We are a servo works that supplies many small robot shops, with our own lines and tooling.
A customer who builds a pocket-sized four-legged robot needs a five-wire micro hobby servo for its leg joints.

1. Volume: 100,000 a year, put together on our bench line.
2. Works cost: USD 3.20 complete, with arm and lead.
3. The output turns without end. Its angle is read over all 360 degrees and reported to the robot.
4. At 4.8 V: 0.18 N m at stall, 0.06 N m lasting, 495 degrees a second unloaded.
5. A white single arm with its outer linkage hole at least 10 mm from the axis. It carries 0.45 kg there with the axis level.
6. The customer's other arms must also fit: 24-tooth spline, 4.5 mm over the tips, M2 end screw.
7. Free play at the arm: 2.5 degrees at most.
8. The body drops through a bracket opening of 23.0 × 12.5 mm and rests on the bracket's upper face. Two 2 mm screws hold it, 27.5 mm apart on the long centre line. There is room for 20 mm of body below that face, 19 mm above it, and 38 mm overall length.
9. Mass: 14 g at most.
10. Supply: 4.8 V, 5.5 V at most. Stall current stays under 1 A. Command pulses come from a 3.3 V or a 5 V host.
11. One lead leaves at a short end, with a five-way plug at 1.25 mm pitch. We cut it to length for each robot. A 10 N tug must not reach the joints inside.
12. If the leg jams, the servo protects itself within 3 seconds.
13. Indoor, dry use; no sealing needed. Life: 100 hours of walking at the lasting torque.
14. The case is translucent blue, so that the works show.

**Design reasoning**

**What the leg asks**

The arm's outer hole sits 11.4 mm from the axis. The payload there needs 0.45 × 9.81 × 0.0114 = 0.050 N m, within the lasting 0.06. At stall the hole sees 0.18 / 0.0114 = 16 N. An output wheel of 4.25 mm pitch radius then carries 0.18 / 0.00425 = 42 N at its teeth, or 45 N along the line of action. That force sizes the teeth, the pin and the bearings.

**A 10 mm motor and 322:1**

The opening is 12.5 mm wide. With walls of about 1 mm and room to drop in, a can 10 mm across is the largest that fits. I choose a brushed iron-core motor, 8 × 10 × 12 mm, at 28,000 rpm. A coreless motor would also do the work, but the cost aim rules it out.

The stalled motor draws 0.8 A at 4.8 V, so its winding is 6 ohm. The bridge and shunt add 0.5 ohm, which leaves 0.74 A and 1.0 mN m. Through 322:1 at an assumed 62% efficiency that gives 0.20 N m. Speed is 28,000 / 322 = 87 rpm, or 522 degrees a second.

**Four meshes on two shafts**

Three meshes would need 6.85:1 each. With 9 and 62 teeth on centres of about 5.4 mm, the module falls to 0.15, and the pinion's root leaves only 0.06 mm of wall over a 1 mm pin. Away from the lead-ins, four meshes leave about 0.29 mm or more under every pinion: 11:59, 13:59, 12:42 and 9:34, at modules 0.15, 0.15, 0.2 and 0.25.

A separate shaft for each gear, all in a row, would put 21.5 mm between motor and output. Motor, last wheel and walls bring that to about 32 mm, which would cover the mounting screws. So the gears alternate between one fixed pin and the output's own spindle, and the span is 10.7 mm. Overlapping wheels pass each other with a nominal 0.35 mm between faces.

**Teeth that need steel**

The last wheel is 2.5 mm wide. Its load over face and module is 42 / (2.5 × 0.25) = 67 MPa, and the tooth's form raises that several times. Acetal would fail there. One steel, 42CrMo4, then serves all the gears.

Each compound pinion stands directly on its wheel, where a hob has no run-out. Hobbing would mean two pieces and a joint. Metal injection moulding makes each gear in one piece, and the volume pays for the tools. Bores are reamed, and all but the motor pinion are then hardened to 44 HRC. The motor pinion stays soft for its press fit. Contact stress in the last mesh is estimated at 1400 MPa at stall, still to be tested.

**A pin held at both ends**

The last mesh pushes on the pin 6.1 mm above the firm part of its seat in the deck. Held only there, a 0.985 mm pin would see 45 × 6.1 = 275 N mm, or 2900 MPa. A second seat under the roof cuts this to 45 × 6.1 × 1.8 / 7.9 = 63 N mm, or 670 MPa, which hardened 420 stainless, with a yield of about 1,300 MPa, carries. The seat hangs as a bridge in a small lobe of the turret.

**The output between brass and deck**

Ball bearings would cost more than these speeds justify. The output runs in a turned brass bush in the turret and, by its 1.485 mm spindle, in a reamed bore of the deck. Wheel, spindle, journal and spline are one piece, with spindle and journal ground in one holding.

Gear and arm together load the spindle's bearing with about 25 N at stall. That bends the spindle to 25 × 4.85 / 0.32 = about 380 MPa; with the second gear's push I estimate up to 530. The bush's flange takes a pull on the arm. A push goes through the second gear's hub into a horseshoe on the deck, so no thrust reaches the sensor.

**Reading a full turn**

A common potentiometer has a dead gap. A magnet and angle chip would avoid it, but need a second small board under the axis. I take a bought potentiometer with a closed ring and two wipers a quarter turn apart, so one is always on a straight slope. Its acetal shaft grips a flat on the spindle with 0.03 mm. Two spring arms snap it under the deck.

**Three blue shells**

The case splits into top cover, middle case and bottom cover, all in clear blue ABS with 0.5 degrees of draft and walls mostly 1.05 mm. The two seams let gears go in from above, and motor and sensor from below. Shaft seats are moulded small and reamed in jigs that locate on the same two dowel positions. One dowel enters a round hole; the other enters a slot 0.3 mm longer, which absorbs shrinkage. The tabs are 2.7 mm thick and belong to the top cover, which carries the output bush.

**A tilted board and a pinched lead**

The floor steps up at the lead end, so that the lead leaves beneath the body. A 10 mm board laid flat on the floor beside the motor would hit that step. Tilted 28 degrees it clears, and the cores leave its high end toward the exit. It carries the controller and four MOSFETs; eleven wires are soldered through holes. The command enters through a resistor to a comparator, which suits both host voltages.

The five 1.0 mm cores are squeezed to 0.75 mm between a sill in the bottom cover and a tongue on the middle case. Closing the case makes the clamp.

**Putting it together**

Wires are soldered on the bench. The pin is pressed into the deck, the potentiometer snapped in, and the motor, with its pinion already pressed on, seated with a drop of adhesive. First, second and third gear are stacked with plastic-safe grease, then the output gear slides through. The top cover brings its bush. The board sits in the bottom cover, four 1 × 18 mm screws close the case from below, and arm and screw follow.

For service, the screws give access to the board and, with the arm off, to the gears. The glued motor is not meant to be replaced.

**Verdicts**

- Cost: not costed, so USD 3.20 isn't shown; pieces, bought parts and bench time must be added up before release. Brushed motor, one-piece gears, plain bearings and potentiometer serve it.
- Volume: to be tested on the bench line; the moulded parts suit it.
- Endless turn: met; there are no stops, and the arm passes 3.2 mm above the turret's pin cap. Angle reading and report: to be tested, as firmware is still to be written.
- Stall torque: to be tested; 0.20 N m calculated.
- Lasting torque: to be tested for heat. At 0.3 A the motor gives about 0.08 N m at the output and the winding makes 0.54 W.
- Speed: to be tested; 522 degrees a second before gear drag.
- Arm: met, hole at 11.4 mm. Payload: to be tested with the lasting torque; 0.45 kg needs 0.050 N m.
- Spline and screw: made to the sizes given; the fit of the customer's other arms is to be tested.
- Free play: to be tested; calculated at about 1.1 degrees from teeth and bearings and 0.7 from the arm's socket.
- Room: met. The body is 22.6 × 12.2 mm at its widest, 17.2 mm below the bracket face and 16.4 above. It is 31.2 mm long over the tabs, or 33.7 with the arm over the lead. Mounting screws: met. The holes are 27.5 mm apart and 2.2 mm wide, which leaves a 2 mm screw 0.1 mm all round; 2.0 mm holes would leave it no play.
- Mass: to be tested; 12 g is usual for metal-geared servos of this class.
- Stall current: met, 5.5 / 6.5 = 0.85 A at the highest voltage; only a winding down at 5.0 ohm would draw 1 A. Host voltages: to be tested.
- Plug and lead: met, five ways at 1.25 mm, out at a short end; the plug goes on last, after cutting to length. Tug on the lead: to be tested.
- Jam: to be tested; the firmware is to limit current to 0.3 A after 2 s.
- Life: to be tested.
- Colour: met, all three shells are clear blue.

Some weak spots stay open. There is no clutch, so a fall on the leg goes straight into the teeth; the customer must tell us the drop, and the last mesh be sized for it or the arm made to slip. There is no brake, so the leg can sink when power is cut; whether the robot allows that is still to be asked. The pin's upper seat in ABS sees 35 / (1.0 × 1.7) = 21 MPa at stall and 7 at the lasting torque; its creep must be worked out, and a brass sleeve fitted if it is too great. The seams only overlap, so dust can enter.

design.py (build123d, millimetres) builds the pieces and their assembly, and ends with product, the parts list, where each made piece names the folder of its shop programs. Its other words: bodies: what moves as one, the first standing still; joins: how the copies of a body hold; joints: a tree, each at 0 in the pose drawn; couples: gears, screws, belts and cables; cables: drawn only; order: each copy with the way it comes from, and how far; show: about six seconds of the product at work; stands: false if it is held, hung or bolted down; mounted: what a wall, door or bench holds; part_of: the larger machine; yearly: how many are made in a year; spec: the ratings, loads, sizes and flows of such a product; drives: what moves each axis; tools: tool points with their payload; tolerances: datums, sizes and fits that matter, by piece. Part 1 of 2:

FILE: design.py
"""Five-wire, full-turn micro servo with metal gears in a translucent case."""

from collections import namedtuple
from math import acos, atan2, cos, degrees, pi, radians, sin, tan

from build123d import *


# Heights count from the sole of the case; x runs from its middle toward the lead.
# The three case pieces are drawn about that one datum.
LIFT = 7.0

# Case
LENGTH = 22.3  # at the roof
WIDTH = 11.9  # at the roof
DRAFT = 0.5
WALL = 1.05
DECK = 1.2  # gear deck and roof
CORNER_R, INSIDE_R, GEAR_ROOM_R = 0.4, 0.3, 0.2
LOW_SEAM, HIGH_SEAM, ROOF = 7.9, 17.2, 24.5
DECK_UNDER = HIGH_SEAM - DECK
PLAY = 0.05  # between mouldings, and end float of each gear
RUN = 0.015  # off each shaft that runs in a reamed bore
EDGE = 0.1  # lead-in on small metal pieces

# Gear train: the module, and for pinion and wheel the teeth, profile shift and addendum
Mesh, Gear = namedtuple("Mesh", "module pinion wheel"), namedtuple("Gear", "teeth shift addendum")
MESH_1 = Mesh(0.15, Gear(11, 0.3, 1.0), Gear(59, -0.3, 1.1))
MESH_2 = Mesh(0.15, Gear(13, 0.3, 1.0), Gear(59, -0.3, 1.2))
MESH_3 = Mesh(0.2, Gear(12, 0.5, 0.9), Gear(42, -0.5, 1.05))
MESH_4 = Mesh(0.25, Gear(9, 0.35, 0.95), Gear(34, -0.25, 1.0))
PRESSURE_ANGLE = 20
ROOT_ROOM = 0.15  # in modules, under the other gear's tips
BACKLASH = 0.025  # all off the wheels' teeth, so that the pinions keep blunt tips
CENTRE_EXTRA = 0.02  # added to each centre distance; a pair of teeth stays in touch up to 0.07 more


def centres(mesh):
    return mesh.module * sum(gear.teeth / 2 + gear.shift for gear in (mesh.pinion, mesh.wheel)) + CENTRE_EXTRA


def tip_radius(mesh, gear):
    return mesh.module * (gear.teeth / 2 + gear.shift + gear.addendum)


OUTPUT_X = 4.85
PIN_X = OUTPUT_X - centres(MESH_4)
MOTOR_X = PIN_X - centres(MESH_1)

# Wheels: underside and face width. Each pinion reaches up to the next gear on its shaft.
FIRST_Z, FIRST_FACE = 18.0, 1.0
SECOND_Z, SECOND_FACE = 19.35, 1.0
THIRD_Z, THIRD_FACE = 20.7, 1.6
OUTPUT_Z, OUTPUT_FACE = 22.65, 2.5
FIRST_PINION = THIRD_Z - PLAY - FIRST_Z - FIRST_FACE
SECOND_PINION = OUTPUT_Z - PLAY - SECOND_Z - SECOND_FACE
THIRD_PINION = 2.95
MOTOR_PINION_Z, MOTOR_PINION_LENGTH, MOTOR_PINION_BORE = 17.6, 1.7, 0.79  # reamed, and pressed on flush with the shaft's end
MOTOR_PINION_BAND = 0.004  # over that bore, so that it is tight on every motor shaft of 0.8 h5

# Gear pin
PIN_BORE = 1.0  # in the first and third gear, and in the top cover
PIN_D, PIN_LENGTH, PIN_Z = PIN_BORE - RUN, 13.5, 14.0
PIN_SEAT_D = 0.97  # reamed after moulding, for a press fit in the deck
PIN_DRILL_D, PIN_RELIEF = 0.9, 0.6  # the drilled hole runs on past the reamer
PIN_BOSS_Z = 12.2
PIN_FLOAT = 0.1  # above the pin, which is pressed in to the end of its seat
PIN_BOSS_D, PIN_FOOT_D = 2.7, 2.9  # under the deck, and on it
PIN_BRIDGE = 2.4  # its upper seat
PIN_BOSS_TOP = FIRST_Z - PLAY
PIN_GUIDE_Z = THIRD_Z + THIRD_FACE + THIRD_PINION + 2 * PLAY
PIN_GUIDE_DEPTH = PIN_Z + PIN_LENGTH + PIN_FLOAT - PIN_GUIDE_Z
CAP_D, CAP_TOP, CAP_EDGE_R = 2.1, 29.0, 0.25  # over the pin, on the turret

# Output gear, heights from the underside of its wheel. It runs in the turret's bush and, by its own spindle, in the deck.
BUSH_BORE, SPINDLE_BORE = 4.6, 1.5
COLLAR_D, COLLAR_TOP = 5.3, 4.05
JOURNAL_D, JOURNAL_TOP = BUSH_BORE - RUN, 5.65
SPLINE_D, SPLINE_ROOT_D, SPLINE_TOP = 4.5, 4.0, 8.65
SPLINE_TEETH = 24  # the 24-tooth micro servo spline
SPLINE_PLAY = 0.04
GATE_X, GATE_GROOVE, GATE_SINK = -1.2, 1.0, 0.15  # a groove in the spline's flat end keeps the mark of the mould's gate off the horn
SPINDLE_D, SPINDLE_LENGTH, SPINDLE_ROOT_R, SPINDLE_LEAD = SPINDLE_BORE - RUN, 10.5, 0.15, 0.25  # the second gear's axle
FLAT, FLAT_LENGTH = 0.45, 2.0  # from the axis; turns the sensor, below the bearing where nothing bends the spindle
THREAD_D, THREAD_PITCH, THREAD_DEPTH = 2.0, 0.4, 4.0  # M2 for the horn screw
TAP_DRILL_D, TAP_DRILL_DEPTH = THREAD_D - THREAD_PITCH, 5.2

# The spindle's bearing in the deck: greased, under 2 MPa at the lasting torque and 7 mm/s. A horseshoe on it, open toward
# the first wheel, centres the second gear until the spindle goes in, and takes a push on the horn through that gear's hub.
BEARING_D, BEARING_TOP = 3.5, FIRST_Z - 4 * PLAY
HORSESHOE_GAP, HORSESHOE_TIPS = SPINDLE_BORE + 3 * EDGE, 0.6  # its tips reach so far past the axis
RECESS_D, RECESS = BEARING_D + 4 * PLAY, 0.3  # for the horseshoe, in the second gear's underside
HORSESHOE_TOP = SECOND_Z + RECESS - PLAY

# Turret and output bush
TURRET_TOP, TURRET_PLATE, TURRET_WALL = 28.3, 1.1, 0.9
LOBE_R, SMALL_LOBE_R = 5.6, 2.7
TURRET_EDGE_R = 0.2
BUSH_SEAT_D, BUSH_TIGHT = 6.2, 0.05  # its seat is reamed after moulding
BUSH_FLANGE_D, BUSH_FLANGE = 7.0, 0.4
BUSH_RING_D, BUSH_RING_Z, BUSH_RING_FLANK = 6.35, 0.8, 0.15  # a ring that beds into the plastic

# Mounting tabs
TAB_SPAN, TAB_WIDTH, TAB_THICK = 31.2, 11.8, 2.7
TAB_DRAFT, TAB_CORNER_R, TAB_EDGE_R = 3, 0.7, 0.4
TAB_HOLE_D, TAB_HOLE_PITCH, TAB_SLOT = 2.2, 27.5, 1.1

# Base: a raised sole between two steps
SOLE_HALF, SOLE_EDGE_R = 8.55, 0.2
MOTOR_STEP, LEAD_STEP = 1.05, 2.7
SLOPE_FOOT, SLOPE_HEAD, SLOPE_X = 0.9, 1.8, 9.2

# Case screws and their corner posts
SCREW_X, SCREW_Y = 9.9, 4.65
SCREW_D, SCREW_PITCH, SCREW_LENGTH = 1.0, 0.3, 18.0
SCREW_HEAD_D, SCREW_HEAD = 1.7, 0.8
SCREW_HOLE_D, PILOT_D, PILOT_DEPTH = 1.1, 0.8, 4.0
POST_R, PILOT_POST_R = 1.05, 1.3  # the posts below the deck, and in the top cover
POST_SLOT = 1.0  # opens each lower post to the inside, where its wall would not fill
POCKET_D, POCKET_SEAT = 1.8, MOTOR_STEP + SCREW_HEAD  # the heads at the motor end are sunk
POCKET_BOSS_R, POCKET_BOSS_TOP = 1.4, 2.75
SCREWS = [(x, y) for x in (SCREW_X, -SCREW_X) for y in (-SCREW_Y, SCREW_Y)]

# Lap between bottom cover and middle case; lips that close the upper seam, and two dowels that locate the top cover
LAP_FROM, LAP_TO, LAP_HEIGHT, LAP_THICK = -8.4, 6.7, 0.45, 0.5
LIP_THICK, LIP_HEIGHT, LIP_DRAFT = 0.8, 0.5, 10
LIP_FROM, LIP_TO = -8.2, 8.2
DOWEL_D, DOWEL_HEIGHT, DOWEL_POST_R = 1.2, 1.1, 1.2
DOWEL_X, DOWEL_Y = 10.2, 2.7
DOWEL_SLOT = 0.3  # the hole at the motor end is so much longer, in line with the other, for the mouldings' shrinkage
DOWELS = [(DOWEL_X, DOWEL_Y), (-DOWEL_X, -DOWEL_Y)]

# Motor, size M10: 10 across, 8 over the flats, 12 long; heights from its front face
MOTOR_D, MOTOR_FLATS, CAN_LENGTH, CAN_WALL = 10.0, 8.0, 12.0, 0.4
MOTOR_SEAT_D = 3.8  # reamed after moulding
MOTOR_BOSS_D, MOTOR_BOSS = MOTOR_SEAT_D - 0.02, 0.8
MOTOR_SHAFT_D, MOTOR_SHAFT_OUT = 0.8, MOTOR_PINION_Z + MOTOR_PINION_LENGTH - DECK_UNDER
PARTITION_END = 9.3  # of the wall between motor and sensor, and of the pads beside the motor
CRADLE, CRADLE_END, CRADLE_TOP = 0.5, -2.2, 5.9  # those pads' thickness; where the pair in the bottom cover ends
DENT_WIDTH, DENT_HEIGHT, DENT_DEPTH, DENT_ANGLE = 1.2, 0.6, 0.15, 22  # in the can, above each magnet
END_CAP, REAR_BOSS_D, REAR_BOSS = 1.4, 1.8, 1.0
ANVIL_HOLE_D = 0.55  # in the rear boss: a pin backs the shaft through it while the pinion is pressed on
MOTOR_FOOT = DECK_UNDER - CAN_LENGTH - END_CAP  # the end cap's underside, above the sole
CRIMP_WIDTH, CRIMP_HEIGHT = 1.4, 0.8
MOTOR_LUG_Y, MOTOR_LUG_LENGTH = 3.2, 1.1
LUG_WIDTH, LUG_THICK = 0.9, 0.2
MAGNET_BORE_R, MAGNET_WIDTH, MAGNET_TOP, MAGNET_LENGTH = 3.5, 6.0, -1.2, 8.0
ARMATURE_R, ARMATURE_TOP, ARMATURE_LENGTH = 3.3, -2.4, 5.6
POLE_WIDTH, POLE_SHOE, POLE_GAP, COIL_THICK = 1.0, 0.5, 1.0, 0.6
COIL_FROM, COIL_TO = 1.1, 2.5
COMMUTATOR_D, COMMUTATOR_TOP, COMMUTATOR_LENGTH = 1.6, -9.6, 2.2

# Potentiometer with a hollow shaft; heights from the top of its housing
SENSOR_Z = 14.5
SENSOR_D, SENSOR_HEIGHT, SENSOR_WALL = 7.6, 2.5, 0.5
WAFER_LENGTH, WAFER = 7.9, 0.9
SENSOR_FLATS, WAFER_WIDTH, WAFER_CORNER_R = 5.6, 6.4, 0.7  # the housing passes between the barbs that catch the wafer
WIPER_D, WIPER, SENSOR_HUB_D, SENSOR_SHAFT_D = 4.4, 1.0, 3.0, 2.4
SENSOR_FLOAT = 0.2  # of its shaft, each way: more than the output's, so that no thrust reaches the track
SENSOR_GRIP = 0.03  # of its acetal shaft on the spindle's flat: a finger's push of 10 N, and no lost motion
SENSOR_LUG_X, SENSOR_LUG_PITCH, SENSOR_LUG_LENGTH = -2.7, 1.4, 1.2
SENSOR_WAYS = (-1.5, -0.5, 0.5, 1.5)  # in pitches: first wiper, ground, second wiper, supply
# Its seat: a sleeve with a spigot under the deck, four ribs beside the wafer, and two spring arms with barbs
SLEEVE_D, SPIGOT_D, SPIGOT = 4.2, 3.3, 0.5
RIB_THICK, RIB_OFFSET, RIB_END = 1.1, 2.8, 10.8
BEAD_R, BEAD_TIGHT = 0.2, 0.03  # crush beads keep wafer and board from rocking
BARB_ROOM = 0.15  # under the wafer, so that the barbs close behind the tallest potentiometer
BARB_TOP = SENSOR_Z - SENSOR_HEIGHT - WAFER - BARB_ROOM
BARB, BARB_LAND, BARB_HEIGHT = 0.3, 0.3, 1.3
SNAP_WIDTH, SNAP_THICK = 2.5, 1.05  # each arm bends 0.3 under 3 N, and a thumb's 5 N snaps the wafer in
WINDOW_WIDTH = 1.1  # lets the mould reach the barb

# Board: its origin is the middle of its low edge, underside
BOARD_LENGTH, BOARD_WIDTH, BOARD_THICK, BOARD_CORNER_R = 10.0, 9.8, 0.8, 0.4
BOARD_X, BOARD_Z, BOARD_TILT = -0.4, 1.8, 28
WIRE_HOLE_D = 0.55
LEAD_PITCH = 1.25  # of the board's holes and of the plug
LEAD_ROW, WIRE_ROW = 9.0, 1.1  # rows of holes, from the low edge
LEAD_HOLES = [(LEAD_ROW, k * LEAD_PITCH) for k in range(-2, 3)]
SENSOR_HOLES = [(WIRE_ROW, k * LEAD_PITCH) for k in SENSOR_WAYS]
MOTOR_HOLES = [(WIRE_ROW, k * MOTOR_LUG_Y) for k in (-1, 1)]
BOARD_SEAT, BOARD_STOP, RIB_Y = 1.5, 0.7, 4.2  # ribs under the board's edges
BOARD_BEADS, BOARD_BEAD_R, BOARD_LEAD = (1.6, 5.6), 0.3, 1.0  # x of the beads that grip those edges
FINGERS, FINGER_WIDTH = (BOARD_X, OUTPUT_X + RIB_OFFSET), 1.3  # x of the fingers over its corners

# Lead and plug
CORE_D, MOTOR_WIRE_D, SENSOR_WIRE_D = 1.0, 0.6, 0.7
CORE_PITCH = 1.02
LEAD_WAY = [(13.4, -1.3, -42), (17.0, -3.7, -25), (21.4, -5.0, -10)]  # x, height and climb as it hangs
BOW_Z = 6.0  # the middle of the sensor wires' bows
SENSOR_BOWS = [(0.4, (105, 70, 65)), (-0.8, (125, 85, 40)), (-0.4, (120, 75, 50)), (0.0, (112, 75, 58))]  # x of each bow; climb at board, bow and lug
MOTOR_WIRE_X, MOTOR_WIRE_CLIMB, SOLDER = -1.1, 46, 0.2  # where the motor wires leave the floor for their solder joints
EXIT_X, EXIT_ANGLE = 9.8, 52  # where the lead crosses the step, and how steeply
NOTCH_WIDTH, LEAD_GAP = 5.4, 0.75  # the cores are squeezed by a quarter between sill and tongue
DOVETAIL, DOVETAIL_PLAY, TONGUE_PAD = 0.6, 0.02, 0.45  # the tongue's edges slide in the notch's, which take the squeeze
NOSE_X, NOSE_Z = 9.55, 2.3  # carries the notch's sill out to face the tongue
PLUG_X, FAN_OUT = 33.0, 6.0
PLUG_LENGTH, PLUG_WIDTH, PLUG_HEIGHT = 4.0, 7.0, 3.2  # 1.25 mm wire-to-board housing, five ways
PLUG_FLANGE, PLUG_KEY, CONTACT, CONTACT_LENGTH = 0.8, 0.5, 1.0, 3.2

# Horn, heights from its underside
HORN_Z, HORN_HEIGHT, HUB_D = 29.5, 4.1, 6.2
HORN_REACH, ARM_THICK, ARM_ROOT_WIDTH, ARM_TIP_R = 13.2, 1.4, 5.2, 1.8  # widths
HORN_SOCKET = OUTPUT_Z + SPLINE_TOP - HORN_Z
HORN_FLOOR, HORN_RECESS_D, HORN_HOLE_D, HORN_EDGE_R, HUB_EDGE_R = 0.7, 4.2, 2.2, 0.3, 0.15
ARM_HOLE_D, ARM_HOLE_PITCH, ARM_HOLES = 1.0, 2.0, 4
HORN_SCREW_LENGTH, HORN_SCREW_HEAD_D, HORN_SCREW_HEAD = 4.0, 4.0, 1.6  # ISO 7045 M2

UP = (Align.CENTER, Align.CENTER, Align.MIN)
DOWN = (Align.CENTER, Align.CENTER, Align.MAX)


def level(z):
    return Plane.XY.offset(z)


def under(z):
    """A plane that looks down, for features that hang."""
    return Plane((0, 0, z), x_dir=(1, 0, 0), z_dir=(0, 0, -1))


def spread(z):
    """How far the draft has carried the case's walls outward at height z; they are widest at the lower seam."""
    return (ROOF - LOW_SEAM - abs(z - LOW_SEAM)) * tan(radians(DRAFT))


def inner_half_length(z):
    return LENGTH / 2 + spread(z) - WALL


def inner_half_width(z):
    return WIDTH / 2 + spread(z) - WALL


def on_board(along, above=0.0):
    """(x, z) of a point so far up the board and so far above its underside."""
    tilt = radians(BOARD_TILT)
    return BOARD_X + along * cos(tilt) - above * sin(tilt), BOARD_Z + along * sin(tilt) + above * cos(tilt)


def board_level(x, above=0.0):
    """Height at x of a plane so far above the board's underside."""
    tilt = radians(BOARD_TILT)
    return BOARD_Z + (x - BOARD_X) * tan(tilt) + above / cos(tilt)


def case_outline(plane):
    z = plane.origin.Z
    with BuildSketch(plane) as outline:
        RectangleRounded(LENGTH + 2 * spread(z), WIDTH + 2 * spread(z), CORNER_R)
    return outline.sketch


def room_outline(plane, post_r, dowels=()):
    """The inside of the case, less its four corner posts and those for dowels."""
    z = plane.origin.Z
    with BuildSketch(plane) as outline:
        Rectangle(2 * inner_half_length(z), 2 * inner_half_width(z))
        with Locations(SCREWS):
            Circle(post_r, mode=Mode.SUBTRACT)
        for dowel in dowels:
            with Locations(dowel):
                Circle(DOWEL_POST_R, mode=Mode.SUBTRACT)
    return outline.sketch


def channel_outline(plane):
    """Ways of the four case screws, each open toward the inside."""
    with BuildSketch(plane) as outline:
        for x, y in SCREWS:
            with Locations(Location((x, y), degrees(atan2(-y / SCREW_Y, -x / SCREW_X)))):
                Circle(SCREW_HOLE_D / 2 + 2 * PLAY)
                Rectangle(POST_R + WALL / 2, POST_SLOT, align=(Align.MIN, Align.CENTER))
    return outline.sketch


def motor_seat_outline(plane):
    with BuildSketch(plane) as outline:
        with Locations((MOTOR_X, 0)):
            Circle(MOTOR_D / 2 + 2 * PLAY)
            Rectangle(MOTOR_FLATS, 2 * MOTOR_D, mode=Mode.INTERSECT)
    return outline.sketch


def cradle_outline(plane, end):
    """Pads on the side walls, from the corner posts to x = end; the motor's seat is cut through them."""
    with BuildSketch(plane) as outline:
        with Locations((-SCREW_X, 0)), GridLocations(0, 2 * inner_half_width(plane.origin.Z), 1, 2):
            Rectangle(end + SCREW_X, 2 * CRADLE, align=(Align.MIN, Align.CENTER))
    return outline.sketch


def turret_outline(z, inset=0.0):
    with BuildSketch(level(z)) as outline:
        with Locations((OUTPUT_X, 0)):
            Circle(LOBE_R - inset)
        with Locations((PIN_X, 0)):
            Circle(SMALL_LOBE_R - inset)
    return outline.sketch


def gear_outline(mesh, gear):
    """Involute teeth: a pinion has a tooth on +x, a wheel a gap on -x."""
    module, (teeth, shift, _), angle = mesh.module, gear, radians(PRESSURE_ANGLE)
    mate, thinning, start = (mesh.wheel, 0, 0) if gear is mesh.pinion else (mesh.pinion, BACKLASH, 180 + 180 / teeth)
    base = module * teeth / 2 * cos(angle)
    root = module * (teeth / 2 + shift - mate.addendum - ROOT_ROOM)
    tip = tip_radius(mesh, gear)

    def flank(r, side):
        roll = acos(min(base / r, 1))
        half = (pi / 2 + 2 * shift * tan(angle) - thinning / module) / teeth + tan(angle) - angle - tan(roll) + roll
        return r * cos(half), side * r * sin(half)

    foot, sunk = max(base, root - module / 10), root - module / 2
    with BuildSketch() as tooth:
        with BuildLine():
            for side in (-1, 1):
                ThreePointArc(flank(foot, side), flank((foot + tip) / 2, side), flank(tip, side))
            ThreePointArc(flank(tip, -1), (tip, 0), flank(tip, 1))
            Polyline(flank(foot, -1), flank(sunk, -1), flank(sunk, 1), flank(foot, 1))
        make_face()
    with BuildSketch() as outline:
        Circle(root)
        with PolarLocations(0, teeth, start):
            add(tooth.sketch)
    return outline.sketch


def spline_outline(z, play=0.0):
    """Serrations with a land of a fifth of the pitch at tip and root."""
    tip, root, pitch = (SPLINE_D + play) / 2, (SPLINE_ROOT_D + play) / 2, 2 * pi / SPLINE_TEETH
    corners = [(r, (k + share) * pitch) for k in range(SPLINE_TEETH) for r, share in ((root, -0.4), (tip, -0.1), (tip, 0.1), (root, 0.4))]
    with BuildSketch(level(z)) as outline:
        Polygon(*[(r * cos(a), r * sin(a)) for r, a in corners], align=None)
    return outline.sketch


def motor_outline(z, inset=0.0):
    with BuildSketch(level(z)) as outline:
        Circle(MOTOR_D / 2 - inset)
        Rectangle(MOTOR_FLATS - 2 * inset, 2 * MOTOR_D, mode=Mode.INTERSECT)
    return outline.sketch


def hollow(outline, depth, radius=INSIDE_R):
    """A drafted room with its far edges rounded."""
    with BuildPart() as room:
        extrude(outline, depth, taper=DRAFT)
        far = max(room.edges().group_by(Axis.Z), key=lambda edges: abs(edges[0].center().Z - outline.center().Z))
        fillet(far, radius)
    return room.part


def window_outline():
    """Its outer side forms the inner face of a spring arm."""
    with BuildSketch(under(HIGH_SEAM)) as outline:
        with Locations((OUTPUT_X, 0)), GridLocations(0, WAFER_WIDTH + 4 * PLAY - WINDOW_WIDTH, 1, 2):
            Rectangle(SNAP_WIDTH + 4 * PLAY, WINDOW_WIDTH)
    return outline.sketch


def dovetail_outline(inner, play=0.0):
    """The way through the end wall at the lower seam: it reaches in to x = inner, and within the wall it widens inward."""
    wall, half = inner_half_length(LOW_SEAM), NOTCH_WIDTH / 2
    side = [(inner, half), (wall, half), (wall, half + DOVETAIL), (wall + WALL, half)]
    with BuildSketch(under(LOW_SEAM)) as outline:
        Polygon(*[(x, -y) for x, y in side], *side[::-1], align=None)
        if play:
            offset(amount=play, kind=Kind.INTERSECTION)
    return outline.sketch


def along_lead(above):
    """A place whose xy plane slants with the lead where it leaves, so far above the cores' middle."""
    return Pos(EXIT_X, 0, LEAD_STEP) * Rot(0, EXIT_ANGLE, 0) * Pos(0, 0, above)


def along_board(above):
    return Pos(BOARD_X, 0, BOARD_Z) * Rot(0, -BOARD_TILT, 0) * Pos(0, 0, above)


def make_top_cover(stock=0.0):
    """stock: left on the diameter of each seat, for the reamer."""
    with BuildPart() as cover:
        # Gear box, mounting tabs, two-lobed turret and pin cap
        extrude(case_outline(level(HIGH_SEAM)), ROOF - HIGH_SEAM, taper=DRAFT)
        with BuildSketch(level(HIGH_SEAM)):
            RectangleRounded(TAB_SPAN, TAB_WIDTH, TAB_CORNER_R)
        extrude(amount=TAB_THICK, taper=TAB_DRAFT)
        tab_tops = cover.edges().filter_by_position(Axis.Z, HIGH_SEAM + TAB_THICK - PLAY, HIGH_SEAM + TAB_THICK + PLAY)
        fillet([e for e in tab_tops if abs(e.center().X) > LENGTH / 2 + WALL], TAB_EDGE_R)
        extrude(turret_outline(ROOF), TURRET_TOP - ROOF, taper=DRAFT)
        fillet(cover.edges().group_by(Axis.Z)[-1], TURRET_EDGE_R)
        with Locations((PIN_X, 0, TURRET_TOP)):
            Cylinder(CAP_D / 2, CAP_TOP - TURRET_TOP, align=UP)
        fillet(cover.edges().group_by(Axis.Z)[-1], CAP_EDGE_R)
        # Room for the gears
        add(hollow(room_outline(level(HIGH_SEAM), PILOT_POST_R, DOWELS), ROOF - DECK - HIGH_SEAM, GEAR_ROOM_R), mode=Mode.SUBTRACT)
        add(hollow(turret_outline(ROOF - 2 * DECK, TURRET_WALL), TURRET_TOP - TURRET_PLATE - ROOF + 2 * DECK, GEAR_ROOM_R), mode=Mode.SUBTRACT)
        # Upper seat of the gear pin: a bridge across the small lobe, with a lead-in
        with Locations((PIN_X, 0, PIN_GUIDE_Z)):
            Box(PIN_BRIDGE, 2 * SMALL_LOBE_R - 1.5 * TURRET_WALL, TURRET_TOP - TURRET_PLATE - PIN_GUIDE_Z, align=UP)
        with Locations(under(PIN_GUIDE_Z) * Pos(PIN_X, 0)):
            CounterSinkHole(max(PIN_BORE - stock, PIN_DRILL_D) / 2, PIN_BORE / 2 + 2 * EDGE, PIN_GUIDE_DEPTH, 60)
            Hole(PIN_DRILL_D / 2, PIN_GUIDE_DEPTH + PIN_RELIEF)
        # A hole for the dowel at the output end and a slot for the other, each with a lead-in
        with Locations(under(HIGH_SEAM) * Pos(DOWEL_X, -DOWEL_Y)):
            CounterSinkHole(DOWEL_D / 2, DOWEL_D / 2 + EDGE, DOWEL_HEIGHT + 3 * EDGE, 60)
        for width, depth, taper in ((DOWEL_D, DOWEL_HEIGHT + 3 * EDGE, 0), (DOWEL_D + 2 * EDGE, 3 * EDGE, 30)):
            with BuildSketch(level(HIGH_SEAM)):
                with Locations(DOWELS[1]):
                    SlotCenterToCenter(DOWEL_SLOT, width, rotation=degrees(atan2(DOWEL_Y, DOWEL_X)))
            extrude(amount=depth, taper=taper, mode=Mode.SUBTRACT)
        # Seat of the output bush
        with Locations((OUTPUT_X, 0, TURRET_TOP - TURRET_PLATE)):
            Cylinder((BUSH_SEAT_D - stock) / 2, TURRET_PLATE, align=UP, mode=Mode.SUBTRACT)
        # Pilots in which the case screws form their threads
        with Locations([under(HIGH_SEAM) * Pos(x, y) for x, y in SCREWS]):
            CounterSinkHole(PILOT_D / 2, SCREW_HOLE_D / 2, PILOT_DEPTH, 60)
        # Mounting holes, slotted to the tips
        with BuildSketch(level(HIGH_SEAM)):
            with PolarLocations(TAB_HOLE_PITCH / 2, 2):
                Circle(TAB_HOLE_D / 2)
                Rectangle(TAB_SPAN - TAB_HOLE_PITCH, TAB_SLOT, align=(Align.MIN, Align.CENTER))
        extrude(amount=TAB_THICK, mode=Mode.SUBTRACT)
    return cover.part


def sensor_seat():
    """What hangs under the deck to hold the potentiometer."""
    half = WAFER_WIDTH / 2
    with BuildPart() as seat:
        # Ribs that key the wafer, each with a crush bead and a lead-in
        with BuildSketch(under(DECK_UNDER)):
            rib = (WIDTH - WALL) / 2 - half
            with Locations((OUTPUT_X, 0)), GridLocations(2 * RIB_OFFSET, WAFER_WIDTH + rib, 2, 2):
                Rectangle(RIB_THICK, rib)
        extrude(amount=DECK_UNDER - RIB_END, taper=DRAFT)
        with Locations((OUTPUT_X, 0, RIB_END)), GridLocations(2 * RIB_OFFSET, WAFER_WIDTH + 2 * (BEAD_R - BEAD_TIGHT), 2, 2):
            Cylinder(BEAD_R, DECK_UNDER - RIB_END, align=UP)
        with BuildSketch(Plane.YZ.offset(OUTPUT_X)):
            with Locations((0, RIB_END)):
                Trapezoid(WAFER_WIDTH + 6 * EDGE, 6 * EDGE, 60, align=(Align.CENTER, Align.MIN))
        extrude(amount=SENSOR_D / 2, both=True, mode=Mode.SUBTRACT)
        # Spring arms, as thick as their barbs until the windows are cut
        with BuildPart():
            with BuildSketch(under(DECK_UNDER)):
                inner, outer = half - BARB - PLAY, half + PLAY + SNAP_THICK
                with Locations((OUTPUT_X, 0)), GridLocations(0, inner + outer, 1, 2):
                    Rectangle(SNAP_WIDTH, outer - inner)
            extrude(amount=DECK_UNDER - BARB_TOP + BARB_HEIGHT, taper=DRAFT)
            with BuildSketch(Plane.YZ.offset(OUTPUT_X)):
                foot, land = BARB_TOP - BARB_HEIGHT, BARB_TOP - BARB_LAND
                Polygon((-half - EDGE, foot), (half + EDGE, foot), (inner, land), (-inner, land), align=None)
            extrude(amount=SNAP_WIDTH, both=True, mode=Mode.SUBTRACT)
        # Sleeve that stops the housing, and the spigot that centres it
        with Locations((OUTPUT_X, 0, SENSOR_Z)):
            Cylinder(SLEEVE_D / 2, DECK_UNDER - SENSOR_Z, align=UP)
            Cone(SPIGOT_D / 2 - PLAY, SPIGOT_D / 2, SPIGOT, align=DOWN)
    return seat.part


def board_fingers():
    """Four ribs down the side walls, which run on below the seam and end just over the board's corners."""
    with BuildPart() as fingers:
        for width, end in ((FINGER_WIDTH + WALL / 2, LOW_SEAM), (FINGER_WIDTH, BOARD_Z)):
            with BuildSketch(under(DECK_UNDER)):
                with Locations([(x, 0) for x in FINGERS]), GridLocations(0, BOARD_WIDTH - 2 * FINGER_WIDTH + width + 2 * PLAY, 1, 2):
                    Rectangle(FINGER_WIDTH, width)
            extrude(amount=DECK_UNDER - end, taper=DRAFT)
        with Locations(along_board(BOARD_THICK + PLAY)):
            Box(2 * LENGTH, WIDTH, WIDTH, align=DOWN, mode=Mode.SUBTRACT)
    return fingers.part


def lead_tongue():
    """Closes the notch and clamps the lead; its pad runs up the end wall to the deck."""
    pad = inner_half_length(LOW_SEAM) - TONGUE_PAD
    with BuildPart() as tongue:
        extrude(dovetail_outline(pad), LOW_SEAM - LEAD_STEP, taper=DRAFT)
        with Locations(along_lead(LEAD_GAP / 2)):
            Box(LENGTH, WIDTH, WIDTH, align=DOWN, mode=Mode.SUBTRACT)
        # Lead-in on the dovetail's edges
        with BuildSketch(Plane.YZ):
            Polygon((NOTCH_WIDTH / 2 + DOVETAIL / 2, LEAD_STEP), (WIDTH / 2, LEAD_STEP), (NOTCH_WIDTH / 2 + DOVETAIL, LEAD_STEP + DOVETAIL), align=None)
            mirror(about=Plane.YZ)
        extrude(amount=LENGTH, both=True, mode=Mode.SUBTRACT)
        with BuildSketch(level(LOW_SEAM)):
            with Locations((pad, 0)):
                Rectangle(WALL, NOTCH_WIDTH, align=(Align.MIN, Align.CENTER))
        extrude(amount=DECK_UNDER - LOW_SEAM, taper=-DRAFT)
    return tongue.part


def make_middle_case(stock=0.0):
    """stock: left on the diameter of each seat, for the reamer."""
    with BuildPart() as case:
        # Shell, closed by the gear deck
        extrude(case_outline(level(LOW_SEAM)), HIGH_SEAM - LOW_SEAM, taper=DRAFT)
        add(hollow(room_outline(level(LOW_SEAM), POST_R), DECK_UNDER - LOW_SEAM), mode=Mode.SUBTRACT)
        extrude(cradle_outline(under(DECK_UNDER), BOARD_X), DECK_UNDER - PARTITION_END, taper=DRAFT)
        extrude(channel_outline(level(LOW_SEAM)), DECK_UNDER - LOW_SEAM, taper=DRAFT, mode=Mode.SUBTRACT)
        extrude(motor_seat_outline(level(LOW_SEAM)), DECK_UNDER - LOW_SEAM, taper=DRAFT, mode=Mode.SUBTRACT)
        # Partition that keys the motor's flat
        with BuildSketch(under(DECK_UNDER)):
            with Locations((MOTOR_X + MOTOR_FLATS / 2 + PLAY + DECK / 2, 0)):
                Rectangle(DECK, WIDTH - WALL)
        extrude(amount=DECK_UNDER - PARTITION_END, taper=DRAFT)
        # Boss of the gear pin
        with Locations((MOTOR_X + MOTOR_FLATS / 2 + 3 * PLAY + PIN_BOSS_D / 2, 0, PIN_BOSS_Z)):
            Cylinder(PIN_BOSS_D / 2, DECK_UNDER - PIN_BOSS_Z, align=UP)
        with Locations((PIN_X, 0, HIGH_SEAM)):
            Cylinder(PIN_FOOT_D / 2, PIN_BOSS_TOP - HIGH_SEAM, align=UP)
        # Boss of the output's spindle, and the horseshoe under the second gear
        with BuildPart() as boss:
            with Locations((OUTPUT_X, 0, HIGH_SEAM)):
                Cone(BEARING_D / 2 + PLAY, BEARING_D / 2, HORSESHOE_TOP - HIGH_SEAM, align=UP)
            chamfer(boss.edges().group_by(Axis.Z)[-1], EDGE)
            with BuildSketch(level(BEARING_TOP)):
                with Locations((OUTPUT_X, 0)):
                    Circle(HORSESHOE_GAP / 2)
                    Rectangle(BEARING_D, HORSESHOE_GAP, align=(Align.MAX, Align.CENTER))
                with Locations((OUTPUT_X - HORSESHOE_TIPS, 0)):
                    Rectangle(BEARING_D, 2 * BEARING_D, align=(Align.MAX, Align.CENTER))
            extrude(amount=HORSESHOE_TOP - BEARING_TOP, taper=-DRAFT, mode=Mode.SUBTRACT)
        # Holders of sensor, board and lead
        add(sensor_seat())
        extrude(window_outline(), HIGH_SEAM - BARB_TOP, taper=DRAFT, mode=Mode.SUBTRACT)
        add(board_fingers())
        add(lead_tongue())
        # Lips and dowels for the top cover
        with BuildSketch(level(HIGH_SEAM)):
            with Locations(((LIP_FROM + LIP_TO) / 2, 0)), GridLocations(0, 2 * (inner_half_width(HIGH_SEAM) - PLAY) - LIP_THICK, 1, 2):
                Rectangle(LIP_TO - LIP_FROM, LIP_THICK)
        extrude(amount=LIP_HEIGHT, taper=LIP_DRAFT)
        with BuildPart() as dowels:
            with Locations([(x, y, HIGH_SEAM) for x, y in DOWELS]):
                Cylinder((DOWEL_D - RUN) / 2, DOWEL_HEIGHT, align=UP)
            chamfer(dowels.edges().group_by(Axis.Z)[-1], 2 * EDGE)
        # Rebates for the bottom cover's laps
        with Locations(((LAP_FROM + LAP_TO) / 2, 0, LOW_SEAM)), GridLocations(0, 2 * inner_half_width(LOW_SEAM) + LAP_THICK, 1, 2):
            Box(LAP_TO - LAP_FROM + 2 * PLAY, LAP_THICK + 2 * PLAY, LAP_HEIGHT + 3 * PLAY, align=UP, mode=Mode.SUBTRACT)
        # Seats of pin, spindle and motor boss, each with a lead-in
        with Locations((PIN_X, 0, PIN_BOSS_TOP)):
            CounterSinkHole(max(PIN_SEAT_D - stock, PIN_DRILL_D) / 2, PIN_SEAT_D / 2 + EDGE, PIN_BOSS_TOP - PIN_Z, 60)
        with Locations((PIN_X, 0, PIN_Z)):
            Cylinder(PIN_DRILL_D / 2, PIN_RELIEF, align=DOWN, mode=Mode.SUBTRACT)
        with Locations((OUTPUT_X, 0, BEARING_TOP)):
            CounterSinkHole((SPINDLE_BORE - stock) / 2, SPINDLE_BORE / 2 + EDGE, BEARING_TOP - SENSOR_Z + SPIGOT, 60)
        with BuildSketch(Plane.XZ):
            r, mouth = (MOTOR_SEAT_D - stock) / 2, MOTOR_SEAT_D / 2 + 2 * EDGE
            with Locations((MOTOR_X, DECK_UNDER)):
                Polygon((0, 0), (mouth, 0), (r, 1.5 * (mouth - r)), (r, DECK), (0, DECK), align=None)
        revolve(axis=Axis((MOTOR_X, 0, 0), (0, 0, 1)), mode=Mode.SUBTRACT)
        with Locations([(x, y, DECK_UNDER) for x, y in SCREWS]):
            Cylinder(SCREW_HOLE_D / 2, DECK, align=UP, mode=Mode.SUBTRACT)
    return case.part


def bottom_cover_body():
    """The outside of the bottom cover: a drafted block with its sole, two steps and the nose under the lead."""
    with BuildPart() as body:
        extrude(case_outline(under(LOW_SEAM)), LOW_SEAM, taper=DRAFT)
        with BuildSketch(Plane.XZ):
            Polygon((-LENGTH, 0), (-SOLE_HALF, 0), (-SOLE_HALF, MOTOR_STEP), (-LENGTH, MOTOR_STEP), align=None)
            Polygon((SOLE_HALF, 0), (LENGTH, 0), (LENGTH, LEAD_STEP), (SLOPE_X, LEAD_STEP), (SLOPE_X, SLOPE_HEAD), (SOLE_HALF, SLOPE_FOOT), align=None)
        extrude(amount=WIDTH, both=True, mode=Mode.SUBTRACT)
        fillet(body.edges().filter_by(Axis.Y).group_by(Axis.Z)[0], SOLE_EDGE_R)
        with BuildSketch(Plane.XZ):
            Polygon((SLOPE_X, SLOPE_HEAD), (NOSE_X, NOSE_Z), (NOSE_X, LEAD_STEP), (SLOPE_X, LEAD_STEP), align=None)
        extrude(amount=(NOTCH_WIDTH + WALL) / 2, both=True)
        # Room for the screw heads
        with Locations([(x, y, screw_seat(x)) for x, y in SCREWS]):
            Cylinder(POCKET_D / 2, LEAD_STEP, align=DOWN, mode=Mode.SUBTRACT)
    return body.part


def screw_seat(x):
    return LEAD_STEP if x > 0 else POCKET_SEAT


def make_bottom_cover():
    with BuildPart() as room:
        add(hollow(room_outline(under(LOW_SEAM), POST_R), LOW_SEAM - WALL))
        extrude(cradle_outline(under(CRADLE_TOP), CRADLE_END), CRADLE_TOP - WALL, taper=-DRAFT, mode=Mode.SUBTRACT)
        extrude(channel_outline(under(LOW_SEAM)), LOW_SEAM - WALL, taper=DRAFT)
        extrude(motor_seat_outline(under(LOW_SEAM)), LOW_SEAM - WALL, taper=DRAFT)
        # The floor follows the two steps
        with BuildSketch(Plane.XZ):
            Polygon((-LENGTH, 0), (WALL - SOLE_HALF, 0), (WALL - SOLE_HALF, MOTOR_STEP + WALL), (-LENGTH, MOTOR_STEP + WALL), align=None)
            Polygon((SOLE_HALF - WALL, 0), (LENGTH, 0), (LENGTH, LEAD_STEP + WALL), (SLOPE_X - WALL, LEAD_STEP + WALL), (SLOPE_X - WALL, SLOPE_HEAD + WALL / 2), (SOLE_HALF - WALL, WALL), align=None)
        extrude(amount=WIDTH, both=True, mode=Mode.SUBTRACT)
        with Locations([(x, y, 0) for x, y in SCREWS if x < 0]):
            Cylinder(POCKET_BOSS_R, POCKET_BOSS_TOP, align=UP, mode=Mode.SUBTRACT)
        extrude(motor_seat_outline(under(LOW_SEAM)), LOW_SEAM - MOTOR_FOOT + 2 * PLAY, taper=DRAFT)
    with BuildPart() as notch:
        # Its sill slants with the lead
        extrude(dovetail_outline(SOLE_HALF - WALL - PLAY, DOVETAIL_PLAY), LOW_SEAM - SLOPE_HEAD, taper=DRAFT)
        with Locations(along_lead(-LEAD_GAP / 2)):
            Box(LENGTH, WIDTH, WIDTH, align=DOWN, mode=Mode.SUBTRACT)
    with BuildPart() as ribs:
        # Two pairs carry the board's edges; the low pair has a stop
        with BuildSketch(under(LOW_SEAM)):
            with Locations((OUTPUT_X + RIB_OFFSET, 0)), GridLocations(0, 2 * RIB_Y + DECK, 1, 2):
                Rectangle(RIB_THICK - 2 * PLAY, DECK)
        extrude(amount=LOW_SEAM - WALL, taper=-DRAFT)
        with Locations(along_board(0)):
            Box(LENGTH, LENGTH, LENGTH, align=UP, mode=Mode.SUBTRACT)
        stop, seat = on_board(-PLAY, BOARD_THICK), on_board(BOARD_SEAT)
        with BuildSketch(Plane.XZ.offset(RIB_Y), Plane.XZ.offset(-RIB_Y - DECK)):
            Polygon((stop[0] - BOARD_STOP, WALL), (seat[0], WALL), seat, on_board(-PLAY), stop, (stop[0] - BOARD_STOP, stop[1]), align=None)
        extrude(amount=DECK)
        # Pointed beads lead the board in and grip its edges
        for x in BOARD_BEADS:
            top = board_level(x, BOARD_THICK)
            with Locations((x, 0, top)), GridLocations(0, BOARD_WIDTH + 2 * (BOARD_BEAD_R - BEAD_TIGHT), 1, 2):
                Cylinder(BOARD_BEAD_R, top - WALL, align=DOWN)
                Cone(BOARD_BEAD_R, PLAY, BOARD_LEAD, align=UP)
    with BuildPart() as cover:
        add(bottom_cover_body())
        add(room.part, mode=Mode.SUBTRACT)
        add(notch.part, mode=Mode.SUBTRACT)
        add(ribs.part)
        # Laps that enter the middle case
        with BuildSketch(level(LOW_SEAM)):
            with Locations(((LAP_FROM + LAP_TO) / 2, 0)), GridLocations(0, 2 * inner_half_width(LOW_SEAM) + LAP_THICK, 1, 2):
                Rectangle(LAP_TO - LAP_FROM, LAP_THICK)
        extrude(amount=LAP_HEIGHT, taper=2 * DRAFT)
        with Locations([(x, y, 0) for x, y in SCREWS]):
            Cylinder(SCREW_HOLE_D / 2, LOW_SEAM, align=UP, mode=Mode.SUBTRACT)
    return cover.part


def pinion(mesh, z, length):
    """Its upper tooth ends are chamfered, for the next wheel slides into mesh there."""
    r = tip_radius(mesh, mesh.pinion)
    with BuildPart() as teeth:
        with BuildSketch(level(z)):
            add(gear_outline(mesh, mesh.pinion))
        extrude(amount=length)
        with Locations((0, 0, z + length)):
            Cone(r - EDGE + length, r - EDGE, length, align=DOWN, mode=Mode.INTERSECT)
    return teeth.part


def compound_gear(driven, face, driving, length):
    """The wheel of one mesh with the pinion of the next on top."""
    with BuildPart() as gear:
        extrude(gear_outline(driven, driven.wheel), face)
        add(pinion(driving, face, length))
    return gear.part


def bored(blank, bore, stock):
    """A gear that goes down over its shaft. The lead-in keeps its size whatever stock is left in the bore."""
    with BuildPart() as gear:
        add(blank)
        with Locations(under(0)):
            CounterSinkHole((bore - stock) / 2, bore / 2 + EDGE, counter_sink_angle=60)
    return gear.part


def make_motor_pinion(stock=0.0):
    return bored(pinion(MESH_1, 0, MOTOR_PINION_LENGTH), MOTOR_PINION_BORE, stock)


def make_first_gear(stock=0.0):
    return bored(compound_gear(MESH_1, FIRST_FACE, MESH_2, FIRST_PINION), PIN_BORE, stock)


def make_second_gear(stock=0.0):
    with BuildPart() as gear:
        add(compound_gear(MESH_2, SECOND_FACE, MESH_3, SECOND_PINION))
        # The floor of this recess is its thrust face
        Cone(RECESS_D / 2 + PLAY, RECESS_D / 2, RECESS, align=UP, mode=Mode.SUBTRACT)
        # The spindle comes from above; the lead-in also clears its root
        with Locations((0, 0, SECOND_FACE + SECOND_PINION)):
            CounterSinkHole((SPINDLE_BORE - stock) / 2, SPINDLE_BORE / 2 + SPINDLE_ROOT_R, counter_sink_angle=90)
    return gear.part


def make_third_gear(stock=0.0):
    return bored(compound_gear(MESH_3, THIRD_FACE, MESH_4, THIRD_PINION), PIN_BORE, stock)


def output_gear_blank(stock=0.0, draft=0.0):
    """Spindle, wheel, thrust collar, journal and spline; no stop lug, for a full turn. Stock and draft are ground off spindle and journal."""
    with BuildPart() as gear:
        with BuildSketch(level(-SPINDLE_LENGTH)):
            Circle((SPINDLE_D + stock) / 2)
        extrude(amount=SPINDLE_LENGTH, taper=-draft)
        with Locations((FLAT, 0, FLAT_LENGTH - SPINDLE_LENGTH)):
            Box(SPINDLE_D, 2 * SPINDLE_D, FLAT_LENGTH, align=(Align.MIN, Align.CENTER, Align.MAX), mode=Mode.SUBTRACT)
        chamfer(gear.edges().group_by(Axis.Z)[0], SPINDLE_LEAD)
        Cylinder(COLLAR_D / 2, COLLAR_TOP, align=UP)
        fillet(gear.edges().filter_by_position(Axis.Z, -PLAY, PLAY).sort_by(SortBy.LENGTH)[0], SPINDLE_ROOT_R)
        extrude(gear_outline(MESH_4, MESH_4.wheel), OUTPUT_FACE)
        Cylinder((JOURNAL_D + stock) / 2, JOURNAL_TOP, align=UP)
        with BuildPart():
            extrude(spline_outline(JOURNAL_TOP), SPLINE_TOP - JOURNAL_TOP)
            with Locations((0, 0, SPLINE_TOP)):
                Cone(SPLINE_D, SPLINE_D / 2 - 2 * EDGE, SPLINE_TOP / 2, align=DOWN, mode=Mode.INTERSECT)
        with BuildSketch(under(SPLINE_TOP)):
            with Locations((GATE_X / 2, 0)):
                SlotCenterToCenter(-GATE_X, GATE_GROOVE)
        extrude(amount=GATE_SINK, taper=DRAFT, mode=Mode.SUBTRACT)
        with Locations((0, 0, SPLINE_TOP)):
            Cylinder((TAP_DRILL_D - stock) / 2, TAP_DRILL_DEPTH, align=DOWN, mode=Mode.SUBTRACT)
    return gear.part


def make_output_gear():
    with BuildPart() as gear:
        add(output_gear_blank())
        with Locations((0, 0, SPLINE_TOP)):
            Cylinder(THREAD_D / 2, THREAD_DEPTH, align=DOWN, mode=Mode.SUBTRACT)
    return gear.part


def make_output_bush():
    """z = 0 is the face of its flange that meets the turret; the other face takes the output's thrust."""
    r, bore = (BUSH_SEAT_D + BUSH_TIGHT) / 2, BUSH_BORE / 2
    with BuildPart() as bush:
        with BuildSketch(Plane.XZ):
            Polygon((bore, EDGE - BUSH_FLANGE), (bore + EDGE, -BUSH_FLANGE), (BUSH_FLANGE_D / 2, -BUSH_FLANGE), (BUSH_FLANGE_D / 2, 0), (r, 0),
                    (r, BUSH_RING_Z - BUSH_RING_FLANK), (BUSH_RING_D / 2, BUSH_RING_Z), (r - EDGE, TURRET_PLATE), (bore + EDGE, TURRET_PLATE), (bore, TURRET_PLATE - EDGE), align=None)
        revolve(axis=Axis.Z)
    return bush.part


def make_gear_pin():
    with BuildPart() as pin:
        Cylinder(PIN_D / 2, PIN_LENGTH, align=UP)
        chamfer(pin.edges().filter_by(GeomType.CIRCLE), EDGE)
    return pin.part


def make_horn():
    tip_x, arm_z = HORN_REACH - ARM_TIP_R, HORN_HEIGHT - ARM_THICK
    with BuildPart() as horn:
        # Tapered arm and hub
        with BuildSketch(level(arm_z)):
            with BuildLine():
                lean = acos((ARM_ROOT_WIDTH / 2 - ARM_TIP_R) / tip_x)
                tip = [(tip_x + ARM_TIP_R * cos(lean), side * ARM_TIP_R * sin(lean)) for side in (1, -1)]
                root = [(ARM_ROOT_WIDTH / 2 * cos(lean), side * ARM_ROOT_WIDTH / 2 * sin(lean)) for side in (1, -1)]
                Polyline(tip[0], *root, tip[1])
                ThreePointArc(tip[1], (HORN_REACH, 0), tip[0])
            make_face()
        extrude(amount=ARM_THICK)
        with Locations((0, 0, arm_z)):
            Cylinder(HUB_D / 2, ARM_THICK, align=UP)
        fillet(horn.edges().group_by(Axis.Z)[-1], HORN_EDGE_R)
        with BuildSketch(under(arm_z)):
            Circle(HUB_D / 2)
        extrude(amount=arm_z, taper=DRAFT)
        fillet(horn.edges().group_by(Axis.Z)[0], HUB_EDGE_R)
        # Splined socket with a lead-in, and the recess that hides the screw's head
        extrude(spline_outline(0, SPLINE_PLAY), HORN_SOCKET, mode=Mode.SUBTRACT)
        Cone(SPLINE_D / 2 + EDGE, SPLINE_ROOT_D / 2 - EDGE, 4 * EDGE, align=UP, mode=Mode.SUBTRACT)
        with Locations((0, 0, HORN_HEIGHT)):
            CounterBoreHole(HORN_HOLE_D / 2, HORN_RECESS_D / 2, HORN_HEIGHT - HORN_SOCKET - HORN_FLOOR)
        with Locations([(tip_x - k * ARM_HOLE_PITCH, 0, HORN_HEIGHT) for k in range(ARM_HOLES)]):
            Hole(ARM_HOLE_D / 2)
    return horn.part


def make_board():
    with BuildPart() as board:
        with BuildSketch():
            RectangleRounded(BOARD_LENGTH, BOARD_WIDTH, BOARD_CORNER_R, align=(Align.MIN, Align.CENTER))
            with Locations(LEAD_HOLES + SENSOR_HOLES + MOTOR_HOLES):
                Circle(WIRE_HOLE_D / 2, mode=Mode.SUBTRACT)
        extrude(amount=BOARD_THICK)
    return board.part


# Bought parts


def make_motor_can():
    with BuildPart() as can:
        extrude(motor_outline(-CAN_LENGTH), CAN_LENGTH)
        fillet(can.edges().group_by(Axis.Z)[-1], CAN_WALL)
        Cylinder(MOTOR_BOSS_D / 2, MOTOR_BOSS, align=UP)
        extrude(motor_outline(-CAN_LENGTH, CAN_WALL), CAN_LENGTH - CAN_WALL, mode=Mode.SUBTRACT)
        Hole((MOTOR_SHAFT_D + RUN) / 2)
        # Dents that stop the magnets
        for middle in (90, 270):
            with Locations((0, 0, MAGNET_TOP)), PolarLocations(MOTOR_D / 2, 2, middle - DENT_ANGLE, 2 * DENT_ANGLE, endpoint=True):
                Box(2 * DENT_DEPTH, DENT_WIDTH, DENT_HEIGHT, align=UP, mode=Mode.SUBTRACT)
        # Notches that clock the end cap
        with Locations((0, 0, -CAN_LENGTH)):
            Box(MOTOR_D, CRIMP_WIDTH, CRIMP_HEIGHT, align=UP, mode=Mode.SUBTRACT)
    return can.part


def make_motor_magnet():
    with BuildPart() as magnet:
        with BuildSketch(level(MAGNET_TOP - MAGNET_LENGTH)):
            Circle(MOTOR_D / 2 - CAN_WALL)
            Circle(MAGNET_BORE_R, mode=Mode.SUBTRACT)
            Rectangle(MAGNET_WIDTH, MOTOR_D, align=(Align.CENTER, Align.MIN), mode=Mode.INTERSECT)
        extrude(amount=MAGNET_LENGTH)
    return magnet.part


def make_motor_end_cap():
    with BuildPart() as cap:
        extrude(motor_outline(-CAN_LENGTH - END_CAP), END_CAP)
        chamfer(cap.edges().group_by(Axis.Z)[0], 2 * EDGE)
        with Locations((0, 0, -CAN_LENGTH)), GridLocations(MOTOR_FLATS - CAN_WALL, 0, 2, 1):
            Box(CAN_WALL, CRIMP_WIDTH, CRIMP_HEIGHT, align=UP)
        with Locations((0, 0, -CAN_LENGTH - END_CAP)):
            Cylinder(REAR_BOSS_D / 2, REAR_BOSS, align=DOWN)
        with Locations((0, 0, -CAN_LENGTH)):
            Cylinder((MOTOR_SHAFT_D + RUN) / 2, END_CAP + REAR_BOSS / 2, align=DOWN, mode=Mode.SUBTRACT)
            Hole(ANVIL_HOLE_D / 2)
            with GridLocations(0, 2 * MOTOR_LUG_Y, 1, 2):
                Box(LUG_WIDTH, LUG_THICK, END_CAP, align=DOWN, mode=Mode.SUBTRACT)
    return cap.part


def make_motor_brush():
    """A solder lug through the end cap, and the leaf that it holds against the commutator."""
    top = COMMUTATOR_TOP - COMMUTATOR_LENGTH / 4
    with BuildPart() as brush:
        with Locations((0, MOTOR_LUG_Y, top)):
            Box(LUG_WIDTH, LUG_THICK, top + CAN_LENGTH + END_CAP + MOTOR_LUG_LENGTH, align=DOWN)
        with BuildSketch(level(top)):
            near, lug = COMMUTATOR_D / 2, LUG_WIDTH / 2
            Polygon((lug - EDGE, MOTOR_LUG_Y), (near, MOTOR_LUG_Y / 2), (near, -lug), (near + EDGE, -lug), (near + EDGE, MOTOR_LUG_Y / 2), (lug, MOTOR_LUG_Y), align=None)
        extrude(amount=-LUG_WIDTH)
    return brush.part

def make_motor_rotor():
    """Shaft and three-pole laminated armature."""
    with BuildPart() as rotor:
        with BuildSketch(level(ARMATURE_TOP - ARMATURE_LENGTH)):
            Circle(ARMATURE_R)
            Circle(ARMATURE_R - POLE_SHOE, mode=Mode.SUBTRACT)
            with PolarLocations(ARMATURE_R, 3, start_angle=60):
                Rectangle(ARMATURE_R, POLE_GAP, mode=Mode.SUBTRACT)
            with PolarLocations(0, 3):
                Rectangle(ARMATURE_R - POLE_SHOE / 2, POLE_WIDTH, align=(Align.MIN, Align.CENTER))
            Circle(POLE_WIDTH)
        extrude(amount=ARMATURE_LENGTH)
        with Locations((0, 0, MOTOR_SHAFT_OUT)):
            Cylinder(MOTOR_SHAFT_D / 2, MOTOR_SHAFT_OUT + CAN_LENGTH + END_CAP + REAR_BOSS / 2 - PLAY, align=DOWN)
        chamfer(rotor.edges().group_by(Axis.Z)[-1], EDGE)
        # Spacer that limits the end float, and the commutator
        with Locations((0, 0, ARMATURE_TOP)):
            Cylinder(COMMUTATOR_D / 2, -ARMATURE_TOP - CAN_WALL - PLAY, align=UP)
        with Locations((0, 0, COMMUTATOR_TOP)):
            Cylinder(COMMUTATOR_D / 2, COMMUTATOR_LENGTH, align=DOWN)
    return rotor.part


def make_motor_coil():
    with BuildPart() as coil:
        with BuildSketch(Plane.YZ.offset(COIL_FROM)):
            with Locations((0, ARMATURE_TOP - ARMATURE_LENGTH / 2)):
                RectangleRounded(POLE_WIDTH + 2 * COIL_THICK, ARMATURE_LENGTH + 2 * COIL_THICK, COIL_THICK)
                Rectangle(POLE_WIDTH, ARMATURE_LENGTH, mode=Mode.SUBTRACT)
        extrude(amount=COIL_TO - COIL_FROM)
    return coil.part


def sensor_outline(z, inset=0.0):
    with BuildSketch(level(z)) as outline:
        Circle(SENSOR_D / 2 - inset)
        Rectangle(2 * SENSOR_D, SENSOR_FLATS - 2 * inset, mode=Mode.INTERSECT)
    return outline.sketch


def make_sensor_housing():
    with BuildPart() as housing:
        extrude(sensor_outline(-SENSOR_HEIGHT), SENSOR_HEIGHT)
        chamfer(housing.edges().group_by(Axis.Z)[-1], 3 * EDGE)
        extrude(sensor_outline(-SENSOR_HEIGHT, SENSOR_WALL), SENSOR_HEIGHT - SENSOR_WALL, mode=Mode.SUBTRACT)
        Hole((SPIGOT_D + PLAY) / 2)
    return housing.part


def make_sensor_wafer():
    """Carries the carbon ring; its long edges key the potentiometer in the case."""
    with BuildPart() as wafer:
        with BuildSketch(under(-SENSOR_HEIGHT)):
            RectangleRounded(WAFER_LENGTH, WAFER_WIDTH, WAFER_CORNER_R)
            Circle(SENSOR_SHAFT_D / 2 + PLAY, mode=Mode.SUBTRACT)
        extrude(amount=WAFER)
    return wafer.part


def make_sensor_lug():
    with BuildPart() as lug:
        Box(LUG_THICK, LUG_WIDTH, SENSOR_LUG_LENGTH, align=DOWN)
        with Locations((-LUG_THICK / 2, 0, 0)):
            Box(LUG_WIDTH, LUG_WIDTH, LUG_THICK, align=(Align.MIN, Align.CENTER, Align.MAX))
    return lug.part


def make_sensor_shaft():
    """Hollow, with the disc that carries both wipers; it floats in the housing and is centred by the output's spindle."""
    top = -SENSOR_WALL - SENSOR_FLOAT
    with BuildPart() as shaft:
        with Locations((0, 0, top)):
            Cylinder(WIPER_D / 2, WIPER, align=DOWN)
            Cylinder(SENSOR_HUB_D / 2, top + SENSOR_HEIGHT - SENSOR_FLOAT, align=DOWN)
            Cylinder(SENSOR_SHAFT_D / 2, top + SENSOR_HEIGHT + WAFER, align=DOWN)
            Cone(FLAT - EDGE, SPINDLE_D / 2 + EDGE, 4 * EDGE, align=DOWN, mode=Mode.SUBTRACT)
        with BuildSketch(under(top)):
            Circle(SPINDLE_D / 2)
            with Locations((FLAT - SENSOR_GRIP, 0)):
                Rectangle(SPINDLE_D, 2 * SPINDLE_D, align=(Align.MIN, Align.CENTER), mode=Mode.SUBTRACT)
        extrude(amount=SENSOR_HEIGHT + WAFER, mode=Mode.SUBTRACT)
    return shaft.part


def pan_screw(d, length, head_d, head):
    """Cross-recessed pan head screw."""
    with BuildPart() as screw:
        Cylinder(head_d / 2, head, align=UP)
        fillet(screw.edges().group_by(Axis.Z)[-1], head / 2)
        Cylinder(d / 2, length, align=DOWN)
        chamfer(screw.edges().group_by(Axis.Z)[0], d / 8)
        with BuildSketch(Plane.XZ, Plane.YZ):
            Polygon((-d / 8, head / 4), (d / 8, head / 4), (d / 2, head), (-d / 2, head), align=None)
        extrude(amount=d / 10, both=True, mode=Mode.SUBTRACT)
    return screw.part


def make_case_screw():
    return pan_screw(SCREW_D, SCREW_LENGTH, SCREW_HEAD_D, SCREW_HEAD)


def make_horn_screw():
    return pan_screw(THREAD_D, HORN_SCREW_LENGTH, HORN_SCREW_HEAD_D, HORN_SCREW_HEAD)


def make_plug():
    """Origin: the middle of the face where the cores go in."""
    along = (Align.MIN, Align.CENTER, Align.CENTER)
    with BuildPart() as plug:
        Box(PLUG_LENGTH, PLUG_WIDTH, PLUG_HEIGHT - 2 * PLUG_KEY, align=along)
        chamfer(plug.edges().group_by(Axis.X)[-1], 2 * EDGE)
        Box(PLUG_FLANGE, PLUG_WIDTH + 2 * PLUG_KEY, PLUG_HEIGHT, align=along)
        # Two keys on one face, so that it goes in one way only
        with Locations((0, 0, PLUG_HEIGHT / 2 - PLUG_KEY)), GridLocations(0, 3 * LEAD_PITCH, 1, 2):
            Box(PLUG_LENGTH - PLUG_KEY, PLUG_KEY, 2 * PLUG_KEY, align=along)
        with GridLocations(0, LEAD_PITCH, 1, len(LEAD_HOLES)):
            Box(CONTACT_LENGTH, CONTACT, CONTACT, align=along, mode=Mode.SUBTRACT)
            Box(PLUG_LENGTH, CONTACT / 2, CONTACT / 2, align=along, mode=Mode.SUBTRACT)
    return plug.part


def make_plug_contact():
    with BuildPart() as contact:
        with BuildSketch(Plane.YZ):
            Rectangle(CONTACT, CONTACT)
            Rectangle(CONTACT / 2, CONTACT / 2, mode=Mode.SUBTRACT)
        extrude(amount=CONTACT_LENGTH)
    return contact.part


def at(x, y, z):
    """From the case's datum to the bench's."""
    return [x, y, z + LIFT]


def place(x, z, y=0.0, turn=(0, 0, 0)):
    return Location(tuple(at(x, y, z)), turn)
